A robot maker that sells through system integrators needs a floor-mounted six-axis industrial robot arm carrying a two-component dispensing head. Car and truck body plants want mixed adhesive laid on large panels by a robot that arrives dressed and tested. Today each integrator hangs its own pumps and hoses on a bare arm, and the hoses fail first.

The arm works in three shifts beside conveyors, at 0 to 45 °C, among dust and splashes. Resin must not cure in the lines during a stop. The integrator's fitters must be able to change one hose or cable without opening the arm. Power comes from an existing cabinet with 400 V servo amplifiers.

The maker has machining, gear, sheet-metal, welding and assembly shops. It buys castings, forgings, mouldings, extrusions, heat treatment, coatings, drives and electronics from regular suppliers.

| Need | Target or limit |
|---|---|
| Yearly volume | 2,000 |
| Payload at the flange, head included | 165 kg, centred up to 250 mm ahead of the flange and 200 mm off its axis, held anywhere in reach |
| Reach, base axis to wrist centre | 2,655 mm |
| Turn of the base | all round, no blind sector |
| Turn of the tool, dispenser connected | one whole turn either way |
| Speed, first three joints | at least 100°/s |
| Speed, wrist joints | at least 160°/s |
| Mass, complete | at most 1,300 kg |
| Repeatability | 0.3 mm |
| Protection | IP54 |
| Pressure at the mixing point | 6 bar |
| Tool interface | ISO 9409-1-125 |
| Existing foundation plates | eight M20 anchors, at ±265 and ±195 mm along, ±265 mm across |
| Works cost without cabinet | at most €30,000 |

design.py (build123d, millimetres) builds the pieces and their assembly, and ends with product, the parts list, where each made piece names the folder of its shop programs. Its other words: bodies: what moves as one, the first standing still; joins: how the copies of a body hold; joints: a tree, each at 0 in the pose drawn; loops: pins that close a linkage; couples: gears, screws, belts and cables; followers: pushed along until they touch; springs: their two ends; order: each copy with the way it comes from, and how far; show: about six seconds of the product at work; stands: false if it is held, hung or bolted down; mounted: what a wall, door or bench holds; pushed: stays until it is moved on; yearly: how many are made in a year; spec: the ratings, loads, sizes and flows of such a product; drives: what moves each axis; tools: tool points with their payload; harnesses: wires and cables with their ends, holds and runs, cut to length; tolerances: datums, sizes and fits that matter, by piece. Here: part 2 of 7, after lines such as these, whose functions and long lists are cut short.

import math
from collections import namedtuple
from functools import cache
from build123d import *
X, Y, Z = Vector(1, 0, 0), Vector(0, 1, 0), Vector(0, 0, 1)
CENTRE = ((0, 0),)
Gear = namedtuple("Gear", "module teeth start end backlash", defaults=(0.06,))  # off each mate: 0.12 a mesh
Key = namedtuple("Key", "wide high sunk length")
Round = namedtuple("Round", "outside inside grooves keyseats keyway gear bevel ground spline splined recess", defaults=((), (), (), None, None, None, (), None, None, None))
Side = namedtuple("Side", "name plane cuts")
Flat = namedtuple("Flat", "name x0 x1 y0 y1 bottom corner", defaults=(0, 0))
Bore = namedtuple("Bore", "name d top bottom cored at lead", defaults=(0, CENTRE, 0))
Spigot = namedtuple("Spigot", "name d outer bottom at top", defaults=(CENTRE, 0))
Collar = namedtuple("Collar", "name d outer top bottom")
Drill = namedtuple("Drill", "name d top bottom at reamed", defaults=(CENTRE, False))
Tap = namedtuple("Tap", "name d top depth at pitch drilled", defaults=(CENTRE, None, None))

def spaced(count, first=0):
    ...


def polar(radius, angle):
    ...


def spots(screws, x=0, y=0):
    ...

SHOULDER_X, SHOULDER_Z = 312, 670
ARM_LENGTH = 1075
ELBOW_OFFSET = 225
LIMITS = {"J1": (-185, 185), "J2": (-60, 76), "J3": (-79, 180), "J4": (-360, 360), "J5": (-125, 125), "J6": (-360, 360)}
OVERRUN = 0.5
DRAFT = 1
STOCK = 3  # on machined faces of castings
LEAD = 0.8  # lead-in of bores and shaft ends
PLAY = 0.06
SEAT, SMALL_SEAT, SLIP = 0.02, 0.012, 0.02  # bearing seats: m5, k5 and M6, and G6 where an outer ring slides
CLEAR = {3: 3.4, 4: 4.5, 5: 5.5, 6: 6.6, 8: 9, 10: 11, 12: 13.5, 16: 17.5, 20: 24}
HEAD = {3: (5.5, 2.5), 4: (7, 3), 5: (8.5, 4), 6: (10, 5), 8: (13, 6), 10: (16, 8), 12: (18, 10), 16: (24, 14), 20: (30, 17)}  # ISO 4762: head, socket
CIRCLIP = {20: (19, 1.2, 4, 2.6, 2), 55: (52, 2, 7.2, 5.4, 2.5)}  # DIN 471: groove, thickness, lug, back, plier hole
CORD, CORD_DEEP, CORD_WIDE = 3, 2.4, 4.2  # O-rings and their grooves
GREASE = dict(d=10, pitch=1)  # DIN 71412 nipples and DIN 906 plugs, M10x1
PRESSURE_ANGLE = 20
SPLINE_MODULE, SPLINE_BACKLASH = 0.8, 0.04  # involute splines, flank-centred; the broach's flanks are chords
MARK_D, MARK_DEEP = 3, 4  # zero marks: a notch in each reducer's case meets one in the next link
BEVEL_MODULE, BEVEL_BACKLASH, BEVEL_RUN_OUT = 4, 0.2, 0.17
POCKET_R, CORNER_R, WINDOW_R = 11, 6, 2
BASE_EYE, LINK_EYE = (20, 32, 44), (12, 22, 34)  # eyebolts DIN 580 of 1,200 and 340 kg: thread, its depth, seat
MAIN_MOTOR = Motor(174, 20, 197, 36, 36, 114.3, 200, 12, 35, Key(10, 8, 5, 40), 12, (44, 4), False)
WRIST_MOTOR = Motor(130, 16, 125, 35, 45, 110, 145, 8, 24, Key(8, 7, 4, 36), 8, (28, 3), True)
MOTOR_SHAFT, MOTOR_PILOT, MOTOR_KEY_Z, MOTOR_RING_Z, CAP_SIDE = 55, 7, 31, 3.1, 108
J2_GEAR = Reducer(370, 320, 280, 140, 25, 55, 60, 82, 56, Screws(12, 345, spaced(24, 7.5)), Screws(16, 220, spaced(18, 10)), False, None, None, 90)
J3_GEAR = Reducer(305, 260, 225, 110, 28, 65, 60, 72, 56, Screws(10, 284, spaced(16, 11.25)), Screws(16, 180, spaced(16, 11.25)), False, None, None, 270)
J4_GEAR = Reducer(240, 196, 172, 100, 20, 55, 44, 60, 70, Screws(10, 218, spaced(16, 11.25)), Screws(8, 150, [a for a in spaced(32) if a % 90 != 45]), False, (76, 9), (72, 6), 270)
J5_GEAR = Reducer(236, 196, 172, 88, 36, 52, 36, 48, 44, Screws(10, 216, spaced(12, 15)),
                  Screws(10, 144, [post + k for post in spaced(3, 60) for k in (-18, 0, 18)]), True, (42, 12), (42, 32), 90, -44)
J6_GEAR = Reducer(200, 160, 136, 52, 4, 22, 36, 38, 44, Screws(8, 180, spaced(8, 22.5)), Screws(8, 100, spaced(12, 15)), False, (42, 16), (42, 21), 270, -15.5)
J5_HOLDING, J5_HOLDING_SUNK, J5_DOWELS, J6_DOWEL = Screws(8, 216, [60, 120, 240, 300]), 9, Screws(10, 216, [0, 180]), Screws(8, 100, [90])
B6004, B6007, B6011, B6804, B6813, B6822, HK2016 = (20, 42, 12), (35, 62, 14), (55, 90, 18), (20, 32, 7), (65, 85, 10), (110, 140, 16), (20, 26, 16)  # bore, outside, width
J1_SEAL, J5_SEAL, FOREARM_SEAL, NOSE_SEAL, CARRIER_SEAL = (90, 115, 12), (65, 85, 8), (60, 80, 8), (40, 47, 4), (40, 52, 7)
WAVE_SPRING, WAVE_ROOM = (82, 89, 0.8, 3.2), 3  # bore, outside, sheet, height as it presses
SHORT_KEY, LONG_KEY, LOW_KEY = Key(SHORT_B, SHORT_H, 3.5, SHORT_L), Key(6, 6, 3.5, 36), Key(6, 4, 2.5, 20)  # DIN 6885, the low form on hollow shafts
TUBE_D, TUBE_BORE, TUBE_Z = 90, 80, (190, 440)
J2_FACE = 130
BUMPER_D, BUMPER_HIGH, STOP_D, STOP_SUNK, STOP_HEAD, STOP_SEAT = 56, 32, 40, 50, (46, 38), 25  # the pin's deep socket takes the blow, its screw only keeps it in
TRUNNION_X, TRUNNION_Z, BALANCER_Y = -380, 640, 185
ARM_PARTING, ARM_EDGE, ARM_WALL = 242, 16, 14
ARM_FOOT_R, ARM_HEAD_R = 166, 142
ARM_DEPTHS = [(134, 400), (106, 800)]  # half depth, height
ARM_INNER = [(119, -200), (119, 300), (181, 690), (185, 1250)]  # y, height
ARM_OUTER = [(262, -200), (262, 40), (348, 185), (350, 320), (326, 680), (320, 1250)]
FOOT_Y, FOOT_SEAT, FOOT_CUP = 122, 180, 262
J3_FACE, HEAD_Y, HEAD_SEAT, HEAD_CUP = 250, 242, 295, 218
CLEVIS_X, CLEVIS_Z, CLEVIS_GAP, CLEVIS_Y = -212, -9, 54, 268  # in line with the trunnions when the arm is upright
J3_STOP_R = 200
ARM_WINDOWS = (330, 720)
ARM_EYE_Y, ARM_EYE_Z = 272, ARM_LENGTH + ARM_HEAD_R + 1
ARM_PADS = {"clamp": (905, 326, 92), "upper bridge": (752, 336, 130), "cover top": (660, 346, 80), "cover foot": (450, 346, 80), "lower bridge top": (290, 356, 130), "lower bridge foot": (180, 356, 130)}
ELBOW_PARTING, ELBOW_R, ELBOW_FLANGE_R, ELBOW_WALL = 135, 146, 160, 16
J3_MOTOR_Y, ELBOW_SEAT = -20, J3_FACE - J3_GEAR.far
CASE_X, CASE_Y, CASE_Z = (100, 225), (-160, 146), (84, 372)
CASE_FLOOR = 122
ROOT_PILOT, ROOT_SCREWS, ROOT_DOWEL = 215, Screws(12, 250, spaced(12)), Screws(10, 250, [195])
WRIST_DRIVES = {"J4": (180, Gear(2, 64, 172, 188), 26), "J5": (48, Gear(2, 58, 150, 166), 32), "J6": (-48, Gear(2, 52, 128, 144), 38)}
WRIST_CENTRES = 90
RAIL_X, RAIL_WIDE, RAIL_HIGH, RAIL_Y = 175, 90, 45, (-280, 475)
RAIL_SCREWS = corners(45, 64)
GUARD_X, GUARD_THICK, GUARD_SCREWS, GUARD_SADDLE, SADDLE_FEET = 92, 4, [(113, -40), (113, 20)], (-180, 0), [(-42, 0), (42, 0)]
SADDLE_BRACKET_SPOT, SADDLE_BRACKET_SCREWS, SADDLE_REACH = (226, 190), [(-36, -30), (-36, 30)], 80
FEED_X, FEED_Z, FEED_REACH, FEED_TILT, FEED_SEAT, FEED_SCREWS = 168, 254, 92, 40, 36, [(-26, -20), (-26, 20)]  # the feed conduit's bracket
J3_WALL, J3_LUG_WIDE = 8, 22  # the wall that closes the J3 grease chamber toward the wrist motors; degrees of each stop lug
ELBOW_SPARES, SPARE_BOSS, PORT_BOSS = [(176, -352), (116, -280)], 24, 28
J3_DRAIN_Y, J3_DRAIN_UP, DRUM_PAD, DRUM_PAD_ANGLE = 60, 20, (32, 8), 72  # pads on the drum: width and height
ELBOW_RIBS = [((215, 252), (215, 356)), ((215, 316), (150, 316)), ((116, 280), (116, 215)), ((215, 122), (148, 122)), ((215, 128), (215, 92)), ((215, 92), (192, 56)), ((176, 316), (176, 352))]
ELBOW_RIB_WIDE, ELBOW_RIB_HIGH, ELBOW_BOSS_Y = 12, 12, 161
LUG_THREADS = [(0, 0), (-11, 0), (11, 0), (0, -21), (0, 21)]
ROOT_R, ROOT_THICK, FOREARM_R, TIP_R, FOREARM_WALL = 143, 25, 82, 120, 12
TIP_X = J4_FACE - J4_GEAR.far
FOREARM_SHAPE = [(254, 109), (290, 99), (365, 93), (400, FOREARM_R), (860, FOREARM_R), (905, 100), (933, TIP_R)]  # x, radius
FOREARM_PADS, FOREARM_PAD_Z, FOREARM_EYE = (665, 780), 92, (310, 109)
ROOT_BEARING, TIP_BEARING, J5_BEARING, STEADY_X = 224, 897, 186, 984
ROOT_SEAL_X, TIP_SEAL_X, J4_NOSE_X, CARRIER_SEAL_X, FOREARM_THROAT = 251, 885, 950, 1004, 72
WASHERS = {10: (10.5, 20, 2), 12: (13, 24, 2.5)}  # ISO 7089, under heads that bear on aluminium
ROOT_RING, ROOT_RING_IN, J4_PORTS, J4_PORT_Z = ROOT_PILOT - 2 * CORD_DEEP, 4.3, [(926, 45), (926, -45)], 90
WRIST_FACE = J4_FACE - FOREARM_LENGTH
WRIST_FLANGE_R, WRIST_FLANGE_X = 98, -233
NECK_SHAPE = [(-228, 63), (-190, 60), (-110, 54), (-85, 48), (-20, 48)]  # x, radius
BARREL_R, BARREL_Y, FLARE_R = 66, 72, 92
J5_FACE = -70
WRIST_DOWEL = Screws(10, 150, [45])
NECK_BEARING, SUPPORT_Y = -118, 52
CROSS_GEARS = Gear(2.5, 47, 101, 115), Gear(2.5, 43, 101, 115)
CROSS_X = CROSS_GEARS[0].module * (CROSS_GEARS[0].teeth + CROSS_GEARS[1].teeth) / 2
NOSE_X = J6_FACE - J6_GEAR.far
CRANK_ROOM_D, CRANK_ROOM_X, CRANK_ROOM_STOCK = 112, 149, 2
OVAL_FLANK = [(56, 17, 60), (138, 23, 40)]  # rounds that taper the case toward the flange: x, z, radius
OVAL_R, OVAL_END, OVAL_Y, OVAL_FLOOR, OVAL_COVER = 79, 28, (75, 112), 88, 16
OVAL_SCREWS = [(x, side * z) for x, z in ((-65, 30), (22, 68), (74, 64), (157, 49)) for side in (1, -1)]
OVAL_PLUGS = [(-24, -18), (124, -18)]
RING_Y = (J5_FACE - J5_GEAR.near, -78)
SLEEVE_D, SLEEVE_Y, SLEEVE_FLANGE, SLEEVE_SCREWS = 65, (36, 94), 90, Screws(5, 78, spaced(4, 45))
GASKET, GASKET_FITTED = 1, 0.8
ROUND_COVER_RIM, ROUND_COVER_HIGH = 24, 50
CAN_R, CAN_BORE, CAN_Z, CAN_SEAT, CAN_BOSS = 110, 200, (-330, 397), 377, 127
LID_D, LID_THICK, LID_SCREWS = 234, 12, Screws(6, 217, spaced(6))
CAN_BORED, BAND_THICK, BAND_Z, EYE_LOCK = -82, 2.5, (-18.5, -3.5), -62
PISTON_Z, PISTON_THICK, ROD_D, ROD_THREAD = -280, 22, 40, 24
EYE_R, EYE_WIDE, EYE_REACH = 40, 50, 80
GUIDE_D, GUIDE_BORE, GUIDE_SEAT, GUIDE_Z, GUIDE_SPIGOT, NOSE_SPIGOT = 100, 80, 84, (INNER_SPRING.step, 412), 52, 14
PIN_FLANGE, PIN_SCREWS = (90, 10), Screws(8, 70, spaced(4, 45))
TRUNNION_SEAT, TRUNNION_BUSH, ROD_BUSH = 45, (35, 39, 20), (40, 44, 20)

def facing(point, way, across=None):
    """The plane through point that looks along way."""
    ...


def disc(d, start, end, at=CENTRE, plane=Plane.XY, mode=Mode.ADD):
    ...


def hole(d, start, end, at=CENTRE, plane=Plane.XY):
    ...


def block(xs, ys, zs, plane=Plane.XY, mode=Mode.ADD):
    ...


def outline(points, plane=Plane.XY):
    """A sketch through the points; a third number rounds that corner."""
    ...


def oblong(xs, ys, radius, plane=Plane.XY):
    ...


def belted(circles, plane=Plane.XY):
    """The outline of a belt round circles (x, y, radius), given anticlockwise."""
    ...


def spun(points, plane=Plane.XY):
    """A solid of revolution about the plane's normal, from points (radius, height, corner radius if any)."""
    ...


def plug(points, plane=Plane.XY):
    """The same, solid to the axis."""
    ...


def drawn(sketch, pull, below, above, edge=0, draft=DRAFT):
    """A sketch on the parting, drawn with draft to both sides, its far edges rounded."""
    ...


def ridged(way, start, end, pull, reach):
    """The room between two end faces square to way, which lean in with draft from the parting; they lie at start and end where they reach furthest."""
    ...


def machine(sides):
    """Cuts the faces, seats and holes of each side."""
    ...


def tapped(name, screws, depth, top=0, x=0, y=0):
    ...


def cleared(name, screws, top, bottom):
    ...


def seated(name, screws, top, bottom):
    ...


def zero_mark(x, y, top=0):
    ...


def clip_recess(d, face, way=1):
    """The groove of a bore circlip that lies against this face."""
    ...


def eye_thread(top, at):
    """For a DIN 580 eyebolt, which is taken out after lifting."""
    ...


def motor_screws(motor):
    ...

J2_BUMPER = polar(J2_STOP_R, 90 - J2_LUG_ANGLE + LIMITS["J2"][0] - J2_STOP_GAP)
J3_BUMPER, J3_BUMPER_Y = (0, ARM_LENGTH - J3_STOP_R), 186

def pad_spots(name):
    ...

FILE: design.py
ARM_SIDES = [
    Side("inner side", facing((0, FOOT_Y, 0), -Y), [
        Flat("foot face", -275, 275, -ARM_FOOT_R - 4, 370),
        Bore("J2 pilot", J2_GEAR.hub, 0, FOOT_Y - J2_FACE, lead=LEAD),
        Bore("head face", 2 * ARM_HEAD_R + 8, FOOT_Y - HEAD_Y + 4, FOOT_Y - HEAD_Y, at=[(0, ARM_LENGTH)]),
        Bore("J3 pilot", J3_GEAR.hub, FOOT_Y - HEAD_Y, FOOT_Y - J3_FACE, at=[(0, ARM_LENGTH)], lead=LEAD),
        Bore("bumper seat", BUMPER_D + 4, FOOT_Y - J3_BUMPER_Y + 6, FOOT_Y - J3_BUMPER_Y, at=[J3_BUMPER]),
        cleared("J2 screw holes", J2_GEAR.hub_screws, FOOT_Y - J2_FACE, FOOT_Y - FOOT_SEAT - 4),
        Drill("J3 screw holes", CLEAR[16], FOOT_Y - J3_FACE, FOOT_Y - HEAD_SEAT - 4, spots(J3_GEAR.hub_screws, 0, ARM_LENGTH)),
        *[cut for name, top, at in (("J2", 0, [J2_BUMPER]), ("J3", FOOT_Y - J3_BUMPER_Y, [J3_BUMPER]))
          for cut in (Bore(f"{name} stop socket", STOP_D, top, top - STOP_SUNK, at=at, lead=LEAD), Tap(f"{name} stop thread", 12, top - STOP_SUNK, 18, at))],
        zero_mark(0, 4 - ARM_FOOT_R), zero_mark(0, ARM_EYE_Z - 0.5, FOOT_Y - HEAD_Y)]),
    Side("outer side", facing((0, 0, 0), Y), [
        seated("J2 screw seats", J2_GEAR.hub_screws, FOOT_SEAT + 6, FOOT_SEAT),
        Bore("J3 screw seats", HEAD[16][0] + 2, HEAD_SEAT + 6, HEAD_SEAT, at=spots(J3_GEAR.hub_screws, 0, -ARM_LENGTH)),
        Bore("clevis seat", PIN_FLANGE[0] + 2, CLEVIS_Y + 6, CLEVIS_Y, ROD_D - 7, [(CLEVIS_X, -CLEVIS_Z)]),
        Bore("clevis bore", ROD_D, CLEVIS_Y, FOOT_Y - 0.5, ROD_D - 4, [(CLEVIS_X, -CLEVIS_Z)], LEAD),
        tapped("clevis threads", PIN_SCREWS, 18, CLEVIS_Y, CLEVIS_X, -CLEVIS_Z),
        Flat("liner seat", -36, 36, -ARM_PADS["clamp"][0] - 34, 34 - ARM_PADS["clamp"][0], ARM_PADS["clamp"][1], POCKET_R),
        *[Bore(f"{name} pads", 42, face + 5, face, at=pad_spots(name)) for name, (_, face, _) in ARM_PADS.items()],
        *[Tap(f"{name} threads", 8, face, 12, pad_spots(name)) for name, (_, face, _) in ARM_PADS.items()]])]
ARM_CROWN = Side("crown", facing((0, ARM_EYE_Y, ARM_EYE_Z), Z.rotate(Axis.X, -DRAFT)), [eye_thread(0, CENTRE)])


def arm_front(wall, low, high):
    """The lower arm seen from the front, less a wall."""
    inner = [(y + wall, z, 600) for y, z in ARM_INNER[1:-1]]
    outer = [(y - wall, z, 500 if z > 200 else 60) for y, z in ARM_OUTER[1:-1] if z > low + 20]
    first = ARM_OUTER[0][0] + 1.5 * wall
    points = [(ARM_INNER[0][0] + wall, low), *inner, (ARM_INNER[-1][0] + wall, high), (ARM_OUTER[-1][0] - wall, high), *outer[::-1], (first - wall, low)]
    return outline(points, Plane.YZ)


@cache
def arm_body():
    parting = Plane.XZ.offset(-ARM_PARTING)
    (belly, belly_z), (neck, neck_z) = ARM_DEPTHS
    with BuildPart() as body:
        with BuildSketch(parting, mode=Mode.PRIVATE) as side:
            with BuildLine():
                foot = CenterArc((0, 0), ARM_FOOT_R, 175.5, 189)
                head = CenterArc((0, ARM_LENGTH), ARM_HEAD_R, -18, 216)
                flank = Spline(foot @ 1, (belly, belly_z), (neck, neck_z), head @ 0, tangents=(foot % 1, head % 0))
                mirror(flank, Plane.YZ)
            make_face()
        lean = 130 * math.tan(math.radians(1.3 * DRAFT))
        for way in (130, -130):
            with BuildSketch(parting.offset(way), mode=Mode.PRIVATE) as end:
                with BuildLine():
                    foot = CenterArc((0, 0), ARM_FOOT_R - lean, 175.5, 189)
                    head = CenterArc((0, ARM_LENGTH), ARM_HEAD_R - lean, -18, 216)
                    flank = Spline(foot @ 1, (belly - lean, belly_z), (neck - lean, neck_z), head @ 0, tangents=(foot % 1, head % 0))
                    mirror(flank, Plane.YZ)
                make_face()
            loft([side.sketch, end.sketch], ruled=True)
        extrude(arm_front(0, ARM_INNER[0][1], ARM_INNER[-1][1]), 200, both=True, mode=Mode.INTERSECT)
        flanks = [f for f in body.faces() if abs(f.normal_at().Y) > 0.5]
        fillet([e for f in flanks for e in f.edges() if sum(e in g.edges() for g in flanks) == 1], ARM_EDGE)
        add(drawn(belted([(-110, -70, 25), (-115, 60, 25), (CLEVIS_X, CLEVIS_Z, 52)], parting), Y, ARM_PARTING - FOOT_Y + 2, CLEVIS_Y + STOCK - ARM_PARTING, 5))
        add(drawn(belted([(118, -20, 42), (*J2_BUMPER, 36)], parting), Y, ARM_PARTING - FOOT_Y + 2, 10, 5))
        for name, (_, face, _) in ARM_PADS.items():
            for x, y in pad_spots(name):
                add(plug([(19, face - 22), (17, face + STOCK)], facing((x, 0, -y), Y)))
        height, face, _ = ARM_PADS["clamp"]
        add(drawn(oblong((-34, 34), (height - 26, height + 26), 10, Plane.XZ.offset(10 - face)), Y, 0, 12, draft=3))  # seat of the clamp's liner
        add(plug([(J2_GEAR.hub / 2 - 3, FOOT_Y - 10), (J2_GEAR.hub / 2 - 5, J2_FACE - STOCK)], facing((0, 0, 0), Y)), mode=Mode.SUBTRACT)
        add(drawn(oblong((-22, 22), (ARM_EYE_Z - 20, ARM_EYE_Z + 0.5), 4, parting), Y, 0, ARM_EYE_Y + 20 - ARM_PARTING))  # eyebolt seat
        elbow = facing((0, 0, ARM_LENGTH), Y)
        add(plug([(HEAD_CUP / 2, HEAD_SEAT + 2, 4), (HEAD_CUP / 2 + 4, 340)], elbow), mode=Mode.SUBTRACT)
        add(plug([(ELBOW_FLANGE_R + 18, 165), (J3_GEAR.flange / 2 + 5, HEAD_Y - STOCK, 4)], elbow), mode=Mode.SUBTRACT)
    return body.part


@cache
def arm_cores():
    (belly, belly_z), (neck, neck_z) = ARM_DEPTHS
    low, high, wall = 105, ARM_LENGTH - J3_STOP_R - 36, ARM_WALL + 2
    with BuildPart() as hollow:
        flank = [(ARM_FOOT_R - 9 - wall, low, 8), (belly - wall, belly_z, 500), (neck - wall, neck_z - 30, 500), (neck - wall, high, 10)]
        extrude(outline(flank + [(-x, *rest) for x, *rest in flank[::-1]], Plane.XZ), 400, dir=Y)
        extrude(arm_front(wall, low - 10, high + 10), 200, both=True, mode=Mode.INTERSECT)
        horn = [(neck - wall - 2, high - 30), (neck + 6 - wall, high + 90, 100), (neck + 18 - wall, high + 145, 8)]
        extrude(outline(horn + [(-x, *rest) for x, *rest in horn[::-1]], Plane.XZ.offset(-J3_FACE - 6)), 48, dir=Y)
        for d, height in ((FOOT_CUP + 36, 0), (HEAD_CUP + 30, ARM_LENGTH)):
            hole(d, 0, 400, plane=facing((0, 0, height), Y))
        for height in ARM_WINDOWS:
            add(plug([(38, 80), (44, 220)], facing((0, 0, height), Y)))
    with BuildPart() as slot:
        block((-280, -100), (BALANCER_Y - CLEVIS_GAP / 2, BALANCER_Y + CLEVIS_GAP / 2), (-135, 135))
        extrude(belted([(0, 0, ARM_FOOT_R + 1), (0, 200, ARM_FOOT_R - 12)], Plane.XZ), 400, dir=Y, mode=Mode.SUBTRACT)
        add(arm_body(), mode=Mode.INTERSECT)
        r = ROD_D / 2 - 2
        add(plug([(r - 2, FOOT_Y - 35), (r, FOOT_Y), (r, CLEVIS_Y), (r - 2, CLEVIS_Y + 35)], facing((CLEVIS_X, 0, CLEVIS_Z), Y)))
    cup = plug([(FOOT_CUP / 2 + 4, FOOT_SEAT + 2, 6), (FOOT_CUP / 2, 340)], facing((0, 0, 0), Y))
    return [hollow.part, slot.part, cup]


def make_lower_arm():
    with BuildPart() as arm:
        add(arm_body())
        add(arm_cores(), mode=Mode.SUBTRACT)
        machine([*ARM_SIDES, ARM_CROWN])
    return arm.part


# ---- Elbow housing
MOTOR_SPOTS = {joint: polar(WRIST_CENTRES, angle) for joint, (angle, _, _) in WRIST_DRIVES.items()}
J3_PORTS, CASE_PORTS = [(-104, 0), (0, -104)], [(176, -316), (148, -122)]
J3_POCKET = J3_GEAR.far - J3_GEAR.length - 1
REAR_SPOTS = [(-y, z) for y, z in MOTOR_SPOTS.values()]
ELBOW_SIDES = [
    Side("reducer side", facing((0, ELBOW_SEAT, 0), Y), [
        Flat("reducer face", -ELBOW_FLANGE_R - 2, ELBOW_FLANGE_R + 2, -ELBOW_FLANGE_R - 2, ELBOW_FLANGE_R + 2),
        Bore("reducer pilot", J3_GEAR.body, 0, -43, J3_GEAR.body - 10, lead=LEAD), tapped("case threads", J3_GEAR.case_screws, 22),
        Tap("grease ports", top=ELBOW_BOSS_Y - ELBOW_SEAT, depth=10, at=CASE_PORTS, drilled=39, **GREASE),
        Tap("saddle bracket threads", 8, CASE_Y[1] - ELBOW_SEAT, 12.5, [(SADDLE_BRACKET_SPOT[0] + u, v - SADDLE_BRACKET_SPOT[1]) for u, v in SADDLE_BRACKET_SCREWS]),
        Tap("feed bracket threads", 8, CASE_Y[1] - ELBOW_SEAT, 12.5, [(FEED_X - v, u - FEED_Z) for u, v in FEED_SCREWS]), Tap("spare threads", 8, ELBOW_BOSS_Y - ELBOW_SEAT, 12, ELBOW_SPARES)]),
    Side("J3 motor side", facing((0, J3_MOTOR_Y, 0), -Y), [
        Flat("motor seat", -ELBOW_R - 2, 129, -ELBOW_R - 2, 59, 0, POCKET_R), Flat("motor seat, top", -ELBOW_R - 2, 90, 30, CASE_Z[0] + 11, 0, POCKET_R),
        Bore("motor pilot", MAIN_MOTOR.pilot, 0, -8, 104, lead=LEAD), tapped("motor threads", motor_screws(MAIN_MOTOR), 19),
        Tap("guard threads", 8, 0, 12, GUARD_SCREWS), Tap("grease ports", top=0, depth=10, at=J3_PORTS, drilled=32, **GREASE)]),
    Side("front", facing((CASE_X[1], 0, ELBOW_OFFSET), X), [
        Flat("forearm face", CASE_Y[0] - 2, CASE_Y[1] + 2, -175, 155), Bore("forearm pilot", ROOT_PILOT, 0, -10, ROOT_PILOT - 10, lead=LEAD),
        tapped("forearm threads", ROOT_SCREWS, 23), Drill("dowel hole", 10, 0, -13, spots(ROOT_DOWEL), True)]),
    Side("rear", facing((CASE_X[0], 0, ELBOW_OFFSET), -X, -Y), [
        Flat("motor face", -116, 175, -123, 170, 0, POCKET_R), Bore("motor pilots", WRIST_MOTOR.pilot, 0, -8, 90, REAR_SPOTS, LEAD),
        Tap("motor threads", WRIST_MOTOR.screw, 0, 15, [p for spot in REAR_SPOTS for p in spots(motor_screws(WRIST_MOTOR), *spot)])]),
    Side("top", facing((RAIL_X, 0, CASE_Z[1]), Z), [Flat("equipment face", -85, 60, -125, CASE_Y[1] + 2), Tap("equipment threads", 8, 0, 16, RAIL_SCREWS)])]
CHIN = (CASE_X[1] - 32, CASE_Z[0] + 10, 30)
CHIN_WAY = X.rotate(Axis.Y, math.degrees(math.acos((ELBOW_R - CHIN[2]) / math.hypot(*CHIN[:2])) - math.atan2(CHIN[1], CHIN[0])))
ELBOW_DRAIN = Side("chin", facing(CHIN_WAY * (ELBOW_R + DRUM_PAD[1] - 1) + CHIN_WAY.cross(Y) * J3_DRAIN_UP + Y * J3_DRAIN_Y, CHIN_WAY, Y), [Tap("drain", top=0, depth=10, drilled=28, **GREASE)])
J3_STOP_GAP = math.degrees(math.asin(BUMPER_D / 2 / J3_STOP_R)) + OVERRUN
J3_DOWN, J3_UP, J3_LUG_R = -90 - LIMITS["J3"][0] + J3_STOP_GAP, 270 - LIMITS["J3"][1] - J3_STOP_GAP, J3_STOP_R + 16
LUG_WAY = X.rotate(Axis.Y, -J3_DOWN - J3_LUG_WIDE / 2)
ELBOW_LUG = Side("front lug", facing(LUG_WAY * polar(J3_LUG_R, J3_LUG_WIDE / 2)[0] + Y * (ELBOW_PARTING + 18), LUG_WAY, Y), [Tap("spare threads", 5, 0, 8, LUG_THREADS)])


@cache
def elbow_body():
    parting = Plane.XZ.offset(-ELBOW_PARTING)
    (rear, front), (right, left), (low, high) = CASE_X, CASE_Y, CASE_Z
    with BuildPart() as case:
        add(drawn(oblong((rear - 7, front + 5.8), (low - 6, high + 5.8), 12, parting), Y, ELBOW_PARTING - right + 5, left - ELBOW_PARTING, 6))
        extrude(oblong((right, left + 100), (low - 9, high + 9), 88, Plane.YZ), 300, dir=X, mode=Mode.INTERSECT)
    with BuildPart() as body:
        add(drawn(belted([(0, 0, ELBOW_R), CHIN], parting), Y, ELBOW_PARTING - J3_MOTOR_Y + STOCK, 8))
        extrude(outline([(-40, low - 1), (150, low + 3), (150, 200), (-40, 200)], Plane.YZ.offset(rear + 20)), 300, dir=-X, mode=Mode.SUBTRACT)  # bay for the wrist motors
        add(case.part)
        add(plug([(ELBOW_FLANGE_R - 4, ELBOW_SEAT + J3_POCKET - J3_WALL), (ELBOW_FLANGE_R, ELBOW_PARTING), (ELBOW_FLANGE_R - 1.5, ELBOW_SEAT + STOCK)], facing((0, 0, 0), Y)))
        for first, last in ((J3_DOWN, J3_DOWN + J3_LUG_WIDE), (J3_UP - 1.5 * J3_LUG_WIDE, J3_UP)):
            stop = [polar(145, first), (*polar(J3_LUG_R, first), 8), (*polar(J3_LUG_R, last), 8), polar(145, last)]
            add(drawn(outline(stop, parting), Y, 6, ELBOW_SEAT - 8 - ELBOW_PARTING))
        for k, ends in enumerate(ELBOW_RIBS):
            add(drawn(belted([(x, z, ELBOW_RIB_WIDE / 2 - k % 2) for x, z in ends], parting), Y, 0, left + ELBOW_RIB_HIGH - 3 * (k % 2) - ELBOW_PARTING, 2, 2))
        for d, at in ((PORT_BOSS, CASE_PORTS), (SPARE_BOSS, ELBOW_SPARES)):
            for x, z in at:
                add(plug([(d / 2 + 1, left - 2), (d / 2, ELBOW_BOSS_Y, 2)], facing((x, 0, -z), Y)))
        wide, proud = DRUM_PAD
        for way, up in ((CHIN_WAY, J3_DRAIN_UP), (X.rotate(Axis.Y, DRUM_PAD_ANGLE), 0)):
            pad = oblong((ELBOW_R - 12, ELBOW_R + proud), (up - wide / 2, up + wide / 2), 7, Plane(parting.origin, way, -Y))
            add(drawn(pad, Y, ELBOW_PARTING - J3_DRAIN_Y + wide / 2, 0, 4))
    return body.part


@cache
def elbow_cores():
    (rear, front), (right, left), (low, high), wall = CASE_X, CASE_Y, CASE_Z, ELBOW_WALL
    with BuildPart() as drum:
        extrude(belted([(0, 0, ELBOW_R - wall), (*CHIN[:2], CHIN[2] - wall)], Plane.XZ.offset(-J3_MOTOR_Y - 28)), ELBOW_PARTING - 8 - J3_MOTOR_Y - 28, dir=Y)
        block((-200, 300), (-50, 200), (low - wall, 200), mode=Mode.SUBTRACT)
        fillet(drum.edges(), 6)
        r = J3_GEAR.body / 2 - 4
        add(plug([(r - 2, 30), (r, 0), (r - 1, J3_POCKET - 23, 4), (53, J3_POCKET - 23), (53, J3_MOTOR_Y - ELBOW_SEAT), (51, J3_MOTOR_Y - ELBOW_SEAT - 30)], ELBOW_SIDES[0].plane))
        block((-200, 300), (-50, ELBOW_SEAT + J3_POCKET), (low - wall, 200), mode=Mode.SUBTRACT)
    with BuildPart() as gears:
        relief = [(-15, low + 3), (ELBOW_PARTING - 2.5, low + 3), (ELBOW_PARTING - 2.5, high + 10), (114, high + 10), (114, low + 20, 22), (-15, low + 20)]  # where no cutter reaches
        extrude(outline(relief, Plane.YZ.offset(rear + 1)), 15, dir=-X)
        add(elbow_body(), mode=Mode.INTERSECT)
        room = [(right + wall, low + wall, 70), (left - wall - 4, low + wall, 20), (left - wall - 4, high - wall - 8, 20), (right + wall, high - wall - 8, 70)]
        extrude(outline(room, Plane.YZ.offset(CASE_FLOOR)), front - 32 - CASE_FLOOR, dir=X)
        disc(ROOT_PILOT - 10, -40, 10, plane=ELBOW_SIDES[2].plane)
        disc(90, -30, 10, REAR_SPOTS, ELBOW_SIDES[3].plane)
        add(drawn(oblong((front + 2, front + 45), (low + 25, high - 25), 8, Plane.XZ.offset(-ELBOW_PARTING)), Y, ELBOW_PARTING + 112, 8))
        add(drawn(oblong((rear - 45, rear - 2), (low + 20, high - 25), 8, Plane.XZ.offset(-ELBOW_PARTING + 9)), Y, ELBOW_PARTING + 135, 0))
    return [drum.part, gears.part]


def make_elbow_housing():
    with BuildPart() as housing:
        add(elbow_body())
        add(elbow_cores(), mode=Mode.SUBTRACT)
        machine([*ELBOW_SIDES, ELBOW_DRAIN, ELBOW_LUG])
    return housing.part


# ---- Forearm, along x from J3
ALONG_X = facing((0, 0, 0), X)
ROOT_X = CASE_X[1] - 8

FOREARM_SIDES = [
    Side("root", facing((ROOT_X, 0, 0), -X, -Y), [
        Flat("spigot face", -ROOT_R - 2, ROOT_R + 2, -ROOT_R - 2, ROOT_R + 2), Spigot("spigot", ROOT_PILOT - PLAY, 2 * ROOT_R + 4, ROOT_X - CASE_X[1]),
        Collar("O-ring groove", ROOT_RING, 2 * ROOT_R + 4, CORD_WIDE / 2 - ROOT_RING_IN, -CORD_WIDE / 2 - ROOT_RING_IN),
        Collar("screw seat", 224, 2 * ROOT_R + 4, ROOT_X - CASE_X[1] - ROOT_THICK, ROOT_X - CASE_X[1] - ROOT_THICK - 6),
        Bore("rear bearing", B6011[1] - SEAT, 0, ROOT_X - ROOT_BEARING - B6011[2], FOREARM_THROAT, lead=LEAD), clip_recess(B6011[1], ROOT_X - ROOT_BEARING),
        Bore("seal seat", FOREARM_SEAL[1], ROOT_X - ROOT_BEARING - B6011[2], ROOT_X - ROOT_SEAL_X, FOREARM_THROAT, lead=LEAD),
        cleared("root screw holes", ROOT_SCREWS, ROOT_X - CASE_X[1], ROOT_X - CASE_X[1] - ROOT_THICK - 6),
        Drill("dowel hole", 10, ROOT_X - CASE_X[1], ROOT_X - CASE_X[1] - 13, [(-y, z) for y, z in spots(ROOT_DOWEL)], True)]),
    Side("tip", facing((TIP_X, 0, 0), X), [
        Flat("reducer face", -TIP_R - 2, TIP_R + 2, -TIP_R - 2, TIP_R + 2), Bore("reducer pilot", J4_GEAR.body, 0, -27, 174, lead=LEAD),
        Bore("gear room", 180, -27, -54, FOREARM_THROAT), Bore("floating bearing", B6011[1] + SLIP, -54, TIP_BEARING - WAVE_ROOM - TIP_X, FOREARM_THROAT, lead=LEAD),
        Bore("seal seat", FOREARM_SEAL[1], TIP_BEARING - WAVE_ROOM - TIP_X, TIP_SEAL_X - TIP_X, FOREARM_THROAT, lead=LEAD), tapped("case threads", J4_GEAR.case_screws, 28)]),
    Side("top", facing((0, 0, FOREARM_PAD_Z), Z), [
        *[Flat("equipment pad", x - 40, x + 40, -28, 28) for x in FOREARM_PADS], Tap("equipment threads", 8, 0, 12, [(x + k, 0) for x in FOREARM_PADS for k in (-20, 20)]),
        Bore("eyebolt seat", LINK_EYE[2], FOREARM_EYE[1] - FOREARM_PAD_Z + 2, FOREARM_EYE[1] - FOREARM_PAD_Z, at=[(FOREARM_EYE[0], 0)]), eye_thread(FOREARM_EYE[1] - FOREARM_PAD_Z, [(FOREARM_EYE[0], 0)]),
        Bore("grease seats", 18, 20, J4_PORT_Z - FOREARM_PAD_Z, at=J4_PORTS), Tap("grease ports", top=J4_PORT_Z - FOREARM_PAD_Z, depth=10, at=J4_PORTS, drilled=20, **GREASE)])]


@cache
def forearm_body():
    back = CASE_X[1] + ROOT_THICK
    with BuildPart() as body:
        add(plug([(ROOT_R, ROOT_X - 10), (ROOT_R, back + 1.5, 4), *[(r, x, 25 if k else 3) for k, (x, r) in enumerate(FOREARM_SHAPE)], (TIP_R, TIP_X + 10)], ALONG_X))
        add(ridged(X, ROOT_X - 2, TIP_X + 2, Z, ROOT_R), mode=Mode.INTERSECT)
        for x in FOREARM_PADS:
            add(drawn(oblong((x - 40, x + 40), (-27, 27), 14), Z, 0, FOREARM_PAD_Z + 2, draft=3))
        add(drawn(oblong((FOREARM_EYE[0] - 35, FOREARM_EYE[0] + 35), (-30, 30), 26), Z, 0, FOREARM_EYE[1] + 1, 8, 3))  # lifting boss
    return body.part


@cache
def forearm_cores():
    inside = [(r - FOREARM_WALL, x, 20) for x, r in FOREARM_SHAPE[1:4]]
    with BuildPart() as core:
        r, rear, front = FOREARM_THROAT / 2, ROOT_SEAL_X + 5, TIP_SEAL_X - 5
        add(plug([(r, ROOT_X - 70), (r, rear), (52, rear), (60, 248), (92, 248, 10), *inside, (70, 860, 20), (77, front, 6), (r, front), (r, TIP_X - 52), (87, TIP_X - 52, 3), (87, TIP_X + 70)], ALONG_X))
        add(plug([(14, FOREARM_EYE[1] - 35, 4), (22, FOREARM_EYE[1])], Plane((FOREARM_EYE[0], 0, 0))), mode=Mode.SUBTRACT)
        add(ridged(X, ROOT_X - 60, TIP_X + 60, Z, ROOT_R), mode=Mode.INTERSECT)
    return [core.part]


def make_forearm():
    with BuildPart() as forearm:
        add(forearm_body())
        add(forearm_cores(), mode=Mode.SUBTRACT)
        machine(FOREARM_SIDES)
    return forearm.part


# ---- Wrist body
ALONG_Y = facing((0, 0, 0), Y)
WRIST_REAR = WRIST_FACE - 4
WRIST_SIDES = [
    Side("flange", facing((WRIST_REAR, 0, 0), -X, -Y), [
        Flat("rim", -WRIST_FLANGE_R - 2, WRIST_FLANGE_R + 2, -WRIST_FLANGE_R - 2, WRIST_FLANGE_R + 2), Bore("J4 pilot", J4_GEAR.hub, 0, -4, 82, lead=LEAD),
        Bore("pinion bearings", B6011[1] + SLIP, -4, WRIST_REAR - NECK_BEARING - B6011[2], 82, lead=LEAD), Collar("screw seat", 133, 2 * WRIST_FLANGE_R + 28, WRIST_REAR - WRIST_FLANGE_X, WRIST_REAR - WRIST_FLANGE_X - 6),
        cleared("screw holes", J4_GEAR.hub_screws, -4, WRIST_REAR - WRIST_FLANGE_X - 1), Drill("dowel hole", 10, -4, -17, [(-y, z) for y, z in spots(WRIST_DOWEL)], True),
        Drill("zero mark", MARK_D, 0, WRIST_REAR - WRIST_FLANGE_X - 1, [(0, 1 - WRIST_FLANGE_R)])]),
    Side("reducer side", facing((0, J5_FACE - 4, 0), -Y), [
        Flat("rim", -FLARE_R - 2, FLARE_R + 2, -FLARE_R - 2, FLARE_R + 2), Bore("J5 pilot", J5_GEAR.hub, 0, -4, 114, lead=LEAD), Tap("carrier threads", 10, -4, 18, [(-x, y) for x, y in spots(J5_GEAR.hub_screws)]),
        zero_mark(0, 1 - FLARE_R)]),
    Side("gear side", facing((0, BARREL_Y, 0), Y), [
        Flat("rim", -BARREL_R - 2, BARREL_R + 2, -BARREL_R - 2, BARREL_R + 2), Bore("support bearing", B6813[1] - SMALL_SEAT, 0, SUPPORT_Y - BARREL_Y, 78, lead=LEAD)])]
WRIST_PADS = [Side(name, facing(way * (WRIST_FLANGE_R + 1.5) + X * (WRIST_REAR + WRIST_FLANGE_X) / 2, way), [Tap("cable guide threads", 6, 0, 10, [(0, -38), (0, 38)])]) for name, way in (("left pad", Y), ("right pad", -Y))]


@cache
def wrist_body():
    with BuildPart() as body:
        add(plug([(FLARE_R, J5_FACE - 12), (FLARE_R, -50, 10), (BARREL_R, -30, 20), (BARREL_R, BARREL_Y + 8)], ALONG_Y))
        add(ridged(Y, J5_FACE - 6, BARREL_Y + 2, Z, FLARE_R), mode=Mode.INTERSECT)
        neck = [(r, x, 20) for x, r in NECK_SHAPE[1:-1]]
        add(plug([(WRIST_FLANGE_R, WRIST_REAR - 8), (WRIST_FLANGE_R, WRIST_FLANGE_X + 1, 5), (NECK_SHAPE[0][1], WRIST_FLANGE_X + 5, 3), *neck, NECK_SHAPE[-1][::-1]], ALONG_X))
        pad = add(drawn(oblong((WRIST_REAR + 1, WRIST_FLANGE_X + 2), (85, WRIST_FLANGE_R + 2), 4), Z, 46, 46))  # for a cable guide, on each side
        mirror(pad, Plane.XZ)
        add(ridged(X, WRIST_REAR - 2, 200, Z, WRIST_FLANGE_R), mode=Mode.INTERSECT)
    return body.part


@cache
def wrist_cores():
    with BuildPart() as core:
        add(plug([(57, -120), (57, 44, 8), (39, 44), (39, 120)], ALONG_Y))
        disc(82, WRIST_REAR - 50, 0, plane=ALONG_X)
        add(ridged(Y, -110, 110, Z, 60), mode=Mode.INTERSECT)
        add(ridged(X, WRIST_REAR - 40, 100, Z, 60), mode=Mode.INTERSECT)
    return [core.part]


def make_wrist_body():
    with BuildPart() as wrist:
        add(wrist_body())
        add(wrist_cores(), mode=Mode.SUBTRACT)
        machine(WRIST_SIDES + WRIST_PADS)
    return wrist.part


# ---- Tilting housing and its covers
CROSS_SPOTS = [(0, 0), (CROSS_X, 0)]
J6_PORT, J6_PORT_SUNK = [(140, 0)], -8
CROSS_ROOMS = [gear.module * (gear.teeth + 2) / 2 + 3 for gear in CROSS_GEARS]
TILT_SIDES = [
    Side("gear side", facing((0, OVAL_Y[1], 0), Y), [
        Flat("cover face", -OVAL_R - 2, NOSE_X + 8, -OVAL_R - 2, OVAL_R + 2), Bore("sleeve seats", SLEEVE_FLANGE + 4, OVAL_FLOOR - OVAL_Y[1] + 4, OVAL_FLOOR - OVAL_Y[1], 58, CROSS_SPOTS),
        Bore("pivot sleeve bore", SLEEVE_D, OVAL_FLOOR - OVAL_Y[1], OVAL_Y[0] - OVAL_Y[1] - 3, 58, CROSS_SPOTS[:1], LEAD),
        Bore("front sleeve bore", SLEEVE_D, OVAL_FLOOR - OVAL_Y[1], SLEEVE_Y[0] - OVAL_Y[1] + 2, 58, CROSS_SPOTS[1:], LEAD),
        Tap("sleeve threads", 5, OVAL_FLOOR - OVAL_Y[1], 8, [p for spot in CROSS_SPOTS for p in spots(SLEEVE_SCREWS, *spot)]), Tap("cover threads", 6, 0, 14, OVAL_SCREWS)]),
    Side("reducer side", facing((0, RING_Y[0], 0), -Y), [
        Flat("reducer face", -J5_GEAR.flange / 2 - 4, J5_GEAR.flange / 2 + 4, -J5_GEAR.flange / 2 - 4, J5_GEAR.flange / 2 + 4),
        Bore("J5 pilot", J5_GEAR.body, 0, RING_Y[0] - RING_Y[1] - 3, J5_GEAR.body - 8, lead=LEAD), tapped("case threads", J5_GEAR.case_screws, 20.5),
        tapped("holding threads", J5_HOLDING, 16), Drill("dowel holes", J5_DOWELS.d, 0, -13, spots(J5_DOWELS), True),
        Bore("grease seat", 20, 0, J6_PORT_SUNK, at=J6_PORT), Tap("J6 grease inlet", top=J6_PORT_SUNK, depth=10, at=J6_PORT, drilled=68, **GREASE)]),
    Side("nose", facing((NOSE_X, 0, 0), X), [
        Flat("reducer face", -110, OVAL_Y[1] + 2, -104, 104), Bore("J6 pilot", J6_GEAR.body, 0, -21, 122, lead=LEAD),
        Bore("crank room", CRANK_ROOM_D, -21, CRANK_ROOM_X - NOSE_X, 66), tapped("case threads", J6_GEAR.case_screws, 15)])]


def oval(plane, less=0):
    """The outline of the spur gear case."""
    return belted([(0, 0, OVAL_R - less), *[(x, way * z, r - less) for way in (-1, 1) for x, z, r in OVAL_FLANK[::-way]]], plane)


def gear_room(plane):
    with BuildSketch(plane) as room:
        for spot, radius in zip(CROSS_SPOTS, CROSS_ROOMS):
            with Locations(spot):
                Circle(radius)
        fillet([v for v in room.vertices() if abs(v.Y) > 1], 60)
    return room.sketch


@cache
def tilt_body():
    with BuildPart() as cheek:
        extrude(oval(ALONG_Y.offset(OVAL_Y[0] - 5)), 60, dir=Y)
        block((NOSE_X - 30, NOSE_X + 10), (OVAL_Y[0] - 5, OVAL_Y[1] + 10), (-OVAL_END, OVAL_END))
        add(ridged(Y, OVAL_Y[0] + 1, OVAL_Y[1] + 2, Z, OVAL_R), mode=Mode.INTERSECT)
    with BuildPart() as ring:
        disc(J5_GEAR.flange + 4, RING_Y[0] - 10, RING_Y[1] + 10, plane=ALONG_Y)
        add(ridged(Y, RING_Y[0] - 2, RING_Y[1], Z, J5_GEAR.flange / 2), mode=Mode.INTERSECT)
    with BuildPart() as body:
        add(plug([(36, 122), (70, 138, 10), (J6_GEAR.flange / 2, 156, 6), (J6_GEAR.flange / 2, NOSE_X + 10)], ALONG_X))
        add(drawn(outline([(CROSS_X, 85), (CROSS_X, -60, 15), (92, -84, 8), (92, -102, 8), (NOSE_X - 8, -97, 10), (NOSE_X - 8, 85)]), Z, 50, 50))
        add(plug([(10, -22), (41, -14, 10), (41, 85)], facing((CROSS_X, 0, 0), Y)))
        add([cheek.part, ring.part])
        add(ridged(X, -200, NOSE_X + 2, Z, 100), mode=Mode.INTERSECT)
    return body.part


@cache
def tilt_cores():
    with BuildPart() as core:
        extrude(gear_room(ALONG_Y.offset(OVAL_FLOOR + 2)), 70, dir=Y)
        add(plug([(34, -8, 8), (34, SLEEVE_Y[0] + 4), (29, SLEEVE_Y[0] + 4), (29, 100)], facing((CROSS_X, 0, 0), Y)))
        floor = CRANK_ROOM_X + CRANK_ROOM_STOCK
        add(plug([(33, 126), (33, floor), (61, floor, 3), (61, NOSE_X + 50)], ALONG_X))
        extrude(oblong((0, SLEEVE_Y[0] + 3.5), (-12, 12), 3, Plane.YZ.offset(135)), 20, dir=X)
        add(plug([(29, -160), (29, RING_Y[0] - 10), (J5_GEAR.body / 2 - 4, RING_Y[0] - 5), (J5_GEAR.body / 2 - 4, RING_Y[1] + 3), (29, RING_Y[1] + 8), (29, 100)], ALONG_Y))
        add(ridged(Y, -140, 132, Z, 100), mode=Mode.INTERSECT)
        add(ridged(X, -200, NOSE_X + 26, Z, 100), mode=Mode.INTERSECT)
    return [core.part]


def make_tilting_housing():
    with BuildPart() as housing:
        add(tilt_body())
        add(tilt_cores(), mode=Mode.SUBTRACT)
        machine(TILT_SIDES)
    return housing.part


OVAL_COVER_SEAT = 9
OVAL_COVER_SIDES = [
    Side("inside", facing((0, 0, 0), -Z), [Flat("sealing face", -OVAL_R - 2, NOSE_X + 2, -OVAL_R - 2, OVAL_R + 2)]),
    Side("outside", Plane.XY, [Bore("screw seats", 12, OVAL_COVER + 1, OVAL_COVER_SEAT, at=OVAL_SCREWS), Drill("screw holes", CLEAR[6], OVAL_COVER_SEAT, -0.5, OVAL_SCREWS),
                               Tap("grease ports", top=OVAL_COVER, depth=9, at=OVAL_PLUGS, **GREASE)])]


@cache
def oval_cover_body():
    with BuildPart() as body:
        add(drawn(oval(Plane.XY.offset(-2)), Z, 0, OVAL_COVER + 2, draft=3))
        chamfer(body.faces().sort_by(Axis.Z)[-1].edges(), 8)
        add(drawn(gear_room(Plane.XY.offset(-3)), Z, 0, 12, 4, 5), mode=Mode.SUBTRACT)
    return body.part


def make_oval_cover():
    with BuildPart() as cover:
        add(oval_cover_body())
        machine(OVAL_COVER_SIDES)
    return cover.part


def make_oval_gasket():
    with BuildPart() as gasket:
        extrude(oval(Plane.XY, 0.5), GASKET, dir=Z)
        extrude(gear_room(Plane.XY), GASKET, dir=Z, mode=Mode.SUBTRACT)
        hole(CLEAR[6], 0, GASKET, OVAL_SCREWS)
    return gasket.part


ROUND_COVER_PLUGS = [(0, 0), (-55, 0)]
ROUND_COVER_SIDES = [
    Side("inside", facing((0, 0, 0), -Z), [Flat("sealing face", -120, 120, -120, 120), Bore("pilot", J5_GEAR.body, 0, -20, J5_GEAR.body - 10, lead=LEAD), cleared("screw holes", J5_GEAR.case_screws, 0, -ROUND_COVER_RIM - 1)]),
    Side("outside", Plane.XY, [Bore("washer seats", WASHERS[10][1] + 1, ROUND_COVER_RIM + 12, ROUND_COVER_RIM, at=spots(J5_GEAR.case_screws)), Tap("grease ports", top=ROUND_COVER_HIGH, depth=10, at=ROUND_COVER_PLUGS, **GREASE)])]


@cache
def round_cover_body():
    rim, inner = J5_GEAR.flange / 2, J5_GEAR.body / 2 - 2
    return plug([(inner - 14, ROUND_COVER_HIGH - 8, 8), (inner - 6, 19), (inner - 1, 18), (inner, -2), (rim + 1, -2), (rim, ROUND_COVER_RIM + 0.5, 3), (inner + 2, ROUND_COVER_RIM + 1.5, 3), (inner - 6, ROUND_COVER_HIGH, 14)])


def make_round_cover():
    with BuildPart() as cover:
        add(round_cover_body())
        machine(ROUND_COVER_SIDES)
    return cover.part


# ---- Balancer
CAN_SIDES = [
    Side("rear", facing((0, 0, CAN_Z[0]), -Z), [Flat("lid face", -LID_D / 2 - 2, LID_D / 2 + 2, -LID_D / 2 - 2, LID_D / 2 + 2), tapped("lid threads", LID_SCREWS, 15),
                                                Bore("piston bore", CAN_BORE, 0, CAN_Z[0] - CAN_BORED - 4, CAN_BORE - 2 * STOCK, lead=2)]),
    Side("nose", facing((0, 0, CAN_Z[1]), Z), [Flat("nose", -70, 70, -70, 70), Bore("rod bush", ROD_BUSH[1], 0, CAN_SEAT - CAN_Z[1] - 1, 36, lead=LEAD)]),
    *[Side(name, facing(way * CAN_BOSS, way), [Flat("boss", -45, 45, -45, 45), Bore("trunnion bush", TRUNNION_BUSH[1], 0, -TRUNNION_BUSH[2], lead=LEAD)]) for name, way in (("left boss", Y), ("right boss", -Y))]]


@cache
def can_body():
    with BuildPart() as body:
        add(plug([(LID_D / 2, CAN_Z[0] - 10), (LID_D / 2, CAN_Z[0] + 22, 5), (CAN_R, CAN_Z[0] + 34, 8), (CAN_R, CAN_SEAT + 14, 16), (38, CAN_SEAT + 18, 3), (33, CAN_Z[1] + 10)]))
        add(plug([(38, -CAN_BOSS - 8), (48, -80), (48, 80), (38, CAN_BOSS + 8)], ALONG_Y))
        add(ridged(Z, CAN_Z[0] - 2, CAN_Z[1] + 2, X, LID_D / 2), mode=Mode.INTERSECT)
        add(ridged(Y, -CAN_BOSS - 1, CAN_BOSS + 1, X, LID_D / 2), mode=Mode.INTERSECT)
    return body.part


@cache
def can_cores():
    with BuildPart() as core:
        r, guide = CAN_BORE / 2, GUIDE_D / 2
        add(plug([(r - STOCK, CAN_Z[0] - 90), (r - STOCK, CAN_BORED - 4), (r + 1, CAN_BORED), (r + 1, CAN_SEAT - 30), (r - 1, CAN_SEAT - 15), (r - 1, CAN_SEAT, 1),
                  (guide, CAN_SEAT), (guide - 2, CAN_SEAT - NOSE_SPIGOT, 2), (guide - 11, CAN_SEAT - NOSE_SPIGOT, 2), (guide - 13, CAN_SEAT), (18, CAN_SEAT), (18, CAN_Z[1] + 60)]))
        add(ridged(Z, CAN_Z[0] - 80, CAN_Z[1] + 50, X, CAN_R), mode=Mode.INTERSECT)
    return [core.part]


def make_balancer_can():
    with BuildPart() as can:
        add(can_body())
        add(can_cores(), mode=Mode.SUBTRACT)
        machine(CAN_SIDES)
    return can.part


EYE_SIDES = [
    Side("first face", facing((0, 0, EYE_WIDE / 2), Z), [Flat("face", -EYE_REACH - 6, EYE_R + 2, -EYE_R - 2, EYE_R + 2)]),
    Side("second face", facing((0, 0, -EYE_WIDE / 2), -Z), [Flat("face", -EYE_REACH - 6, EYE_R + 2, -EYE_R - 2, EYE_R + 2), Bore("bush", ROD_BUSH[1], 0, -EYE_WIDE - 0.5, 34, lead=LEAD),
                                                            Tap("set screw", 8, 0, 16, [(EYE_LOCK, 0)])]),
    Side("shank", facing((-EYE_REACH, 0, 0), -X), [Flat("shoulder", -32, 32, -27, 27), Tap("rod thread", ROD_THREAD, 0, 38)])]


@cache
def eye_body():
    half = EYE_WIDE / 2 + 2
    with BuildPart() as body:
        add(drawn(belted([(0, 0, EYE_R), (3 - EYE_REACH, 20, 6), (3 - EYE_REACH, -20, 6)]), Z, half, half, draft=2))
        add(plug([(19, -half - 1), (17.5, 0), (19, half + 1)]), mode=Mode.SUBTRACT)
    return body.part


def make_rod_eye():
    with BuildPart() as eye:
        add(eye_body())
        machine(EYE_SIDES)
    return eye.part


# ---- Gears, shafts and other turned pieces
def steps(start, *lengths, bore=False, first=True):
    """Profile of (diameter, end) after (diameter, end), every outer corner chamfered."""
    sign, points = (1 if bore else -1), []
    for k, (d, end) in enumerate(lengths):
        before = sign * (lengths[k - 1][0] - d) if k else 9 * first
        after = sign * (lengths[k + 1][0] - d) if k + 1 < len(lengths) else 9
        lead = 0.5 if d and end - start > 1.5 else 0
        points += [(d + 2 * sign * lead, start), (d, start + lead)] if lead and before > 2.1 else [(d, start)]
        points += [(d, end - lead), (d + 2 * sign * lead, end)] if lead and after > 2.1 else [(d, end)]
        start = end
    return points


def bores(start, *lengths):
    return steps(start, *lengths, bore=True)


def splined_bores(teeth, start, *lengths):
    """The same, ending in a square step down to a spline."""
    return [*bores(start, *lengths)[:-2], lengths[-1], *steps(teeth.start, (minor_d(teeth), teeth.end), bore=True, first=False)]


def to_spline(profile, teeth):
    """Carries a shaft's profile on, by a lead-in, to a spline."""
    return [*profile[:-1], *steps(profile[-1][1], (tip_d(teeth), teeth.end), first=False)]


def tip_d(gear):
    return round(gear.module * (gear.teeth + 2), 2)


def minor_d(gear):
    return gear.module * (gear.teeth - 2)


def half_gap(gear, r):
    """Degrees from the middle of a gap to its involute flank."""
    pitch_r, pressure = gear.module * gear.teeth / 2, math.radians(PRESSURE_ANGLE)
    roll = math.acos(min(pitch_r * math.cos(pressure) / r, 1))
    return math.degrees((math.pi * gear.module / 2 + gear.backlash) / (2 * pitch_r) + math.tan(roll) - roll - math.tan(pressure) + pressure)


def spline(teeth, start, end):
    return Gear(SPLINE_MODULE, teeth, start, end, SPLINE_BACKLASH)


def splined_bore(gear):
    """Corners of a broached spline; the backlash comes off the shaft."""
    flank = [(r, half_gap(gear._replace(backlash=0), r)) for r in (gear.module * (gear.teeth / 2 + k) for k in (-0.95, -0.3, 0.45, 1.2))]
    tooth = [(r, -half) for r, half in flank[::-1]] + flank
    return [polar(r, middle + half) for middle in spaced(gear.teeth, 180 / gear.teeth) for r, half in tooth]


def tooth_gap(gear):
    """The gap between two involute teeth."""
    pitch_r = gear.module * gear.teeth / 2
    base_r, root_r, out_r = pitch_r * math.cos(math.radians(PRESSURE_ANGLE)), pitch_r - 1.25 * gear.module, pitch_r + 1.2 * gear.module

    def flank(r):
        return polar(r, half_gap(gear, r))

    low = max(base_r, root_r)
    with BuildSketch() as gap:
        with BuildLine() as line:
            Spline(*[flank(low + (out_r - low) * k / 4) for k in range(5)])
            if low > root_r:
                Line(flank(root_r), flank(low))
            mirror(line.edges(), Plane.XZ)
            for x, y in (flank(root_r), flank(out_r)):
                Line((x, y), (x, -y))
        make_face()
    with BuildPart() as solid:
        extrude(Pos(0, 0, gear.start) * gap.sketch, gear.end - gear.start, dir=Z)
    return solid.part


def cone_point(bevel, out, across=0):
    """A point on the back cone of a bevel gear whose apex is the origin: out from the pitch circle, and across the tooth."""
    cone = math.atan2(bevel.teeth, bevel.mate)
    return Vector(BEVEL_MODULE * bevel.teeth / 2 + out * math.cos(cone), across, BEVEL_MODULE * bevel.mate / 2 - out * math.sin(cone))


def bevel_sizes(bevel):
    """Scale of the small end, depth of the root, and radius and centre of the flank's arc on the back cone."""
    reach, pressure = BEVEL_MODULE * math.hypot(bevel.teeth, bevel.mate) / 2, math.radians(PRESSURE_ANGLE)
    radius = reach * bevel.teeth / bevel.mate * math.sin(pressure)
    half = math.pi * BEVEL_MODULE / 4 + BEVEL_BACKLASH / 2
    lean = pressure + half * math.sin(pressure) / radius
    return 1 - bevel.width / reach, 1.15 * BEVEL_MODULE, radius, (-radius * math.sin(lean), half + radius * math.cos(lean))


def bevel_head(bevel, *shank):
    small = bevel_sizes(bevel)[0]
    tip, back = cone_point(bevel, BEVEL_MODULE), cone_point(bevel, -1.5 * BEVEL_MODULE)
    head = [(round(2 * p.X, 2), round(p.Z, 2)) for p in (tip * small, tip, back)]
    return head + steps(head[-1][1], *shank, first=False)


def bevel_gap(bevel):
    small, root, radius, (out, across) = bevel_sizes(bevel)
    flank = [(u, across - math.sqrt(radius**2 - (u - out) ** 2)) for u in (-root, 0, 1.15 * BEVEL_MODULE)]
    sections = []
    for size, shift in ((1.05, 0), (small, 0), (small, -BEVEL_RUN_OUT)):
        left, right = ([cone_point(bevel, u, side * v) * size + cone_point(bevel, -root) * shift for u, v in flank] for side in (1, -1))
        with BuildLine() as section:
            ThreePointArc(*left)
            Line(left[2], right[2])
            ThreePointArc(*right[::-1])
            Line(right[0], left[0])
        sections.append(Face(section.wire()))
    with BuildPart() as gap:
        loft(sections, ruled=True)
    return gap.part


def keyseat(d, z, key):
    with BuildSketch(facing((d / 2 - key.sunk, 0, z), X, Z)) as slot:
        SlotOverall(key.length, key.wide)
    extrude(slot.sketch, key.high, mode=Mode.SUBTRACT)


def keyway_top(d, key):
    return d / 2 - key.sunk + key.high + 0.3


def turn_piece(piece):
    """Revolves a turned piece, and cuts its grooves, teeth, splines and keyways."""
    outside = [(d / 2, z) for d, z in piece.outside]
    inside = [(d / 2, z) for d, z in piece.inside] or [(0, outside[0][1]), (0, outside[-1][1])]
    add(spun(outside + inside[::-1]))
    for d, floor, start, end in piece.grooves:
        add(spun([(floor / 2, start), (d / 2 + 1, start), (d / 2 + 1, end), (floor / 2, end)]), mode=Mode.SUBTRACT)
    if recess := piece.recess:
        hole(recess.d, recess.bottom, recess.top)
    for wheel in filter(None, (piece.gear, piece.bevel, piece.spline)):
        gap = bevel_gap(wheel) if wheel is piece.bevel else tooth_gap(wheel)
        with PolarLocations(0, wheel.teeth, 180 / wheel.teeth):
            add(gap, mode=Mode.SUBTRACT)
    if teeth := piece.splined:
        extrude(outline(splined_bore(teeth), Plane.XY.offset(teeth.start)), teeth.end - teeth.start, dir=Z, mode=Mode.SUBTRACT)
    for d, z, key in piece.keyseats:
        keyseat(d, z, key)
    if piece.keyway:
        d, key, start, end = piece.keyway
        block((0, keyway_top(d, key)), (-key.wide / 2, key.wide / 2), (start, end), mode=Mode.SUBTRACT)


def clip_groove(d, face, way=1):
    floor, thick, *_ = CIRCLIP[d]
    return (d, floor, *sorted((face, face + way * (thick + 0.1))))


def motor_pinion(motor, gear, hub, well):
    start, seat = MOTOR_PILOT + 1, MOTOR_SHAFT + 1
    outside = [(hub, gear.start), (tip_d(gear), gear.end)] + [(hub, seat)] * (gear.end < seat)
    inside = [(motor.shaft, seat)] + [(well, gear.end)] * (gear.end > seat)
    return Round(steps(start, *outside), bores(start, *inside), keyway=(motor.shaft, motor.key, start, seat), gear=gear, ground=[-motor.shaft])


def wrist_pinion(joint):
    _, gear, teeth = WRIST_DRIVES[joint]
    return motor_pinion(WRIST_MOTOR, Gear(gear.module, teeth, gear.start - 1 - CASE_X[0], gear.end + 1 - CASE_X[0]), 40, 33)


def cross_gear(gear):
    return Round(steps(SLEEVE_Y[1], (32, gear.start), (tip_d(gear), gear.end)), bores(SLEEVE_Y[1], (20, gear.end)), keyway=(20, SHORT_KEY, SLEEVE_Y[1], gear.end), gear=gear, ground=[-20])


J4_TEETH, J5_TEETH, J6_TEETH = (gear for _, gear, _ in WRIST_DRIVES.values())
CENTRE_KEY = Key(10, 8, 5, 22)
SEAT_20, SEAT_35, SEAT_55, BORE_42, BORE_62 = B6004[0] + SMALL_SEAT, B6007[0] + SEAT, B6011[0] + SEAT, B6004[1] - SMALL_SEAT, B6007[1] - SMALL_SEAT
HUB_20, HUB_35, HUB_55 = 19.97, 34.97, 54.96  # hubs shrunk on beside a bearing: 0.04 to 0.06 tight
JOURNAL_20 = HK2016[0] - 0.01  # h5, induction-hardened
LAND_40, LAND_60 = NOSE_SEAL[0] - 0.1, FOREARM_SEAL[0] - 0.1  # h11, ground, and induction-hardened under the lips
J5_SPLINE, J5_SOCKET = spline(42, 1017, 1054), spline(42, 224, 261)
J6_SPLINE, J6_TAIL, J6_SOCKET = spline(22, 1056, 1082), spline(22, 180, 196), spline(22, 172, 222)
RELIEF, RELIEF_D = 10, 15.4  # the groove behind a J6 spline, where hob and grinding wheel run out
COUPLING_Z, J5_HUB, J6_HUB = 150, (120, 141, 158), (33.5, 35.5, 44.5, 54.5)  # the input gears' hubs bear on inner rings, and keep the teeth off the carriers
PIN_REACH = math.hypot(SHOULDER_X - TRUNNION_X, SHOULDER_Z - TRUNNION_Z) - math.hypot(CLEVIS_X, CLEVIS_Z)  # trunnion to clevis, springs at their longest
ROD_LENGTH = round(PIN_REACH - EYE_REACH - PISTON_Z)

CABLE_TUBE = Round(steps(TUBE_Z[0], (TUBE_D, TUBE_Z[1])), bores(TUBE_Z[0], (TUBE_BORE, TUBE_Z[1])), ground=[TUBE_D])
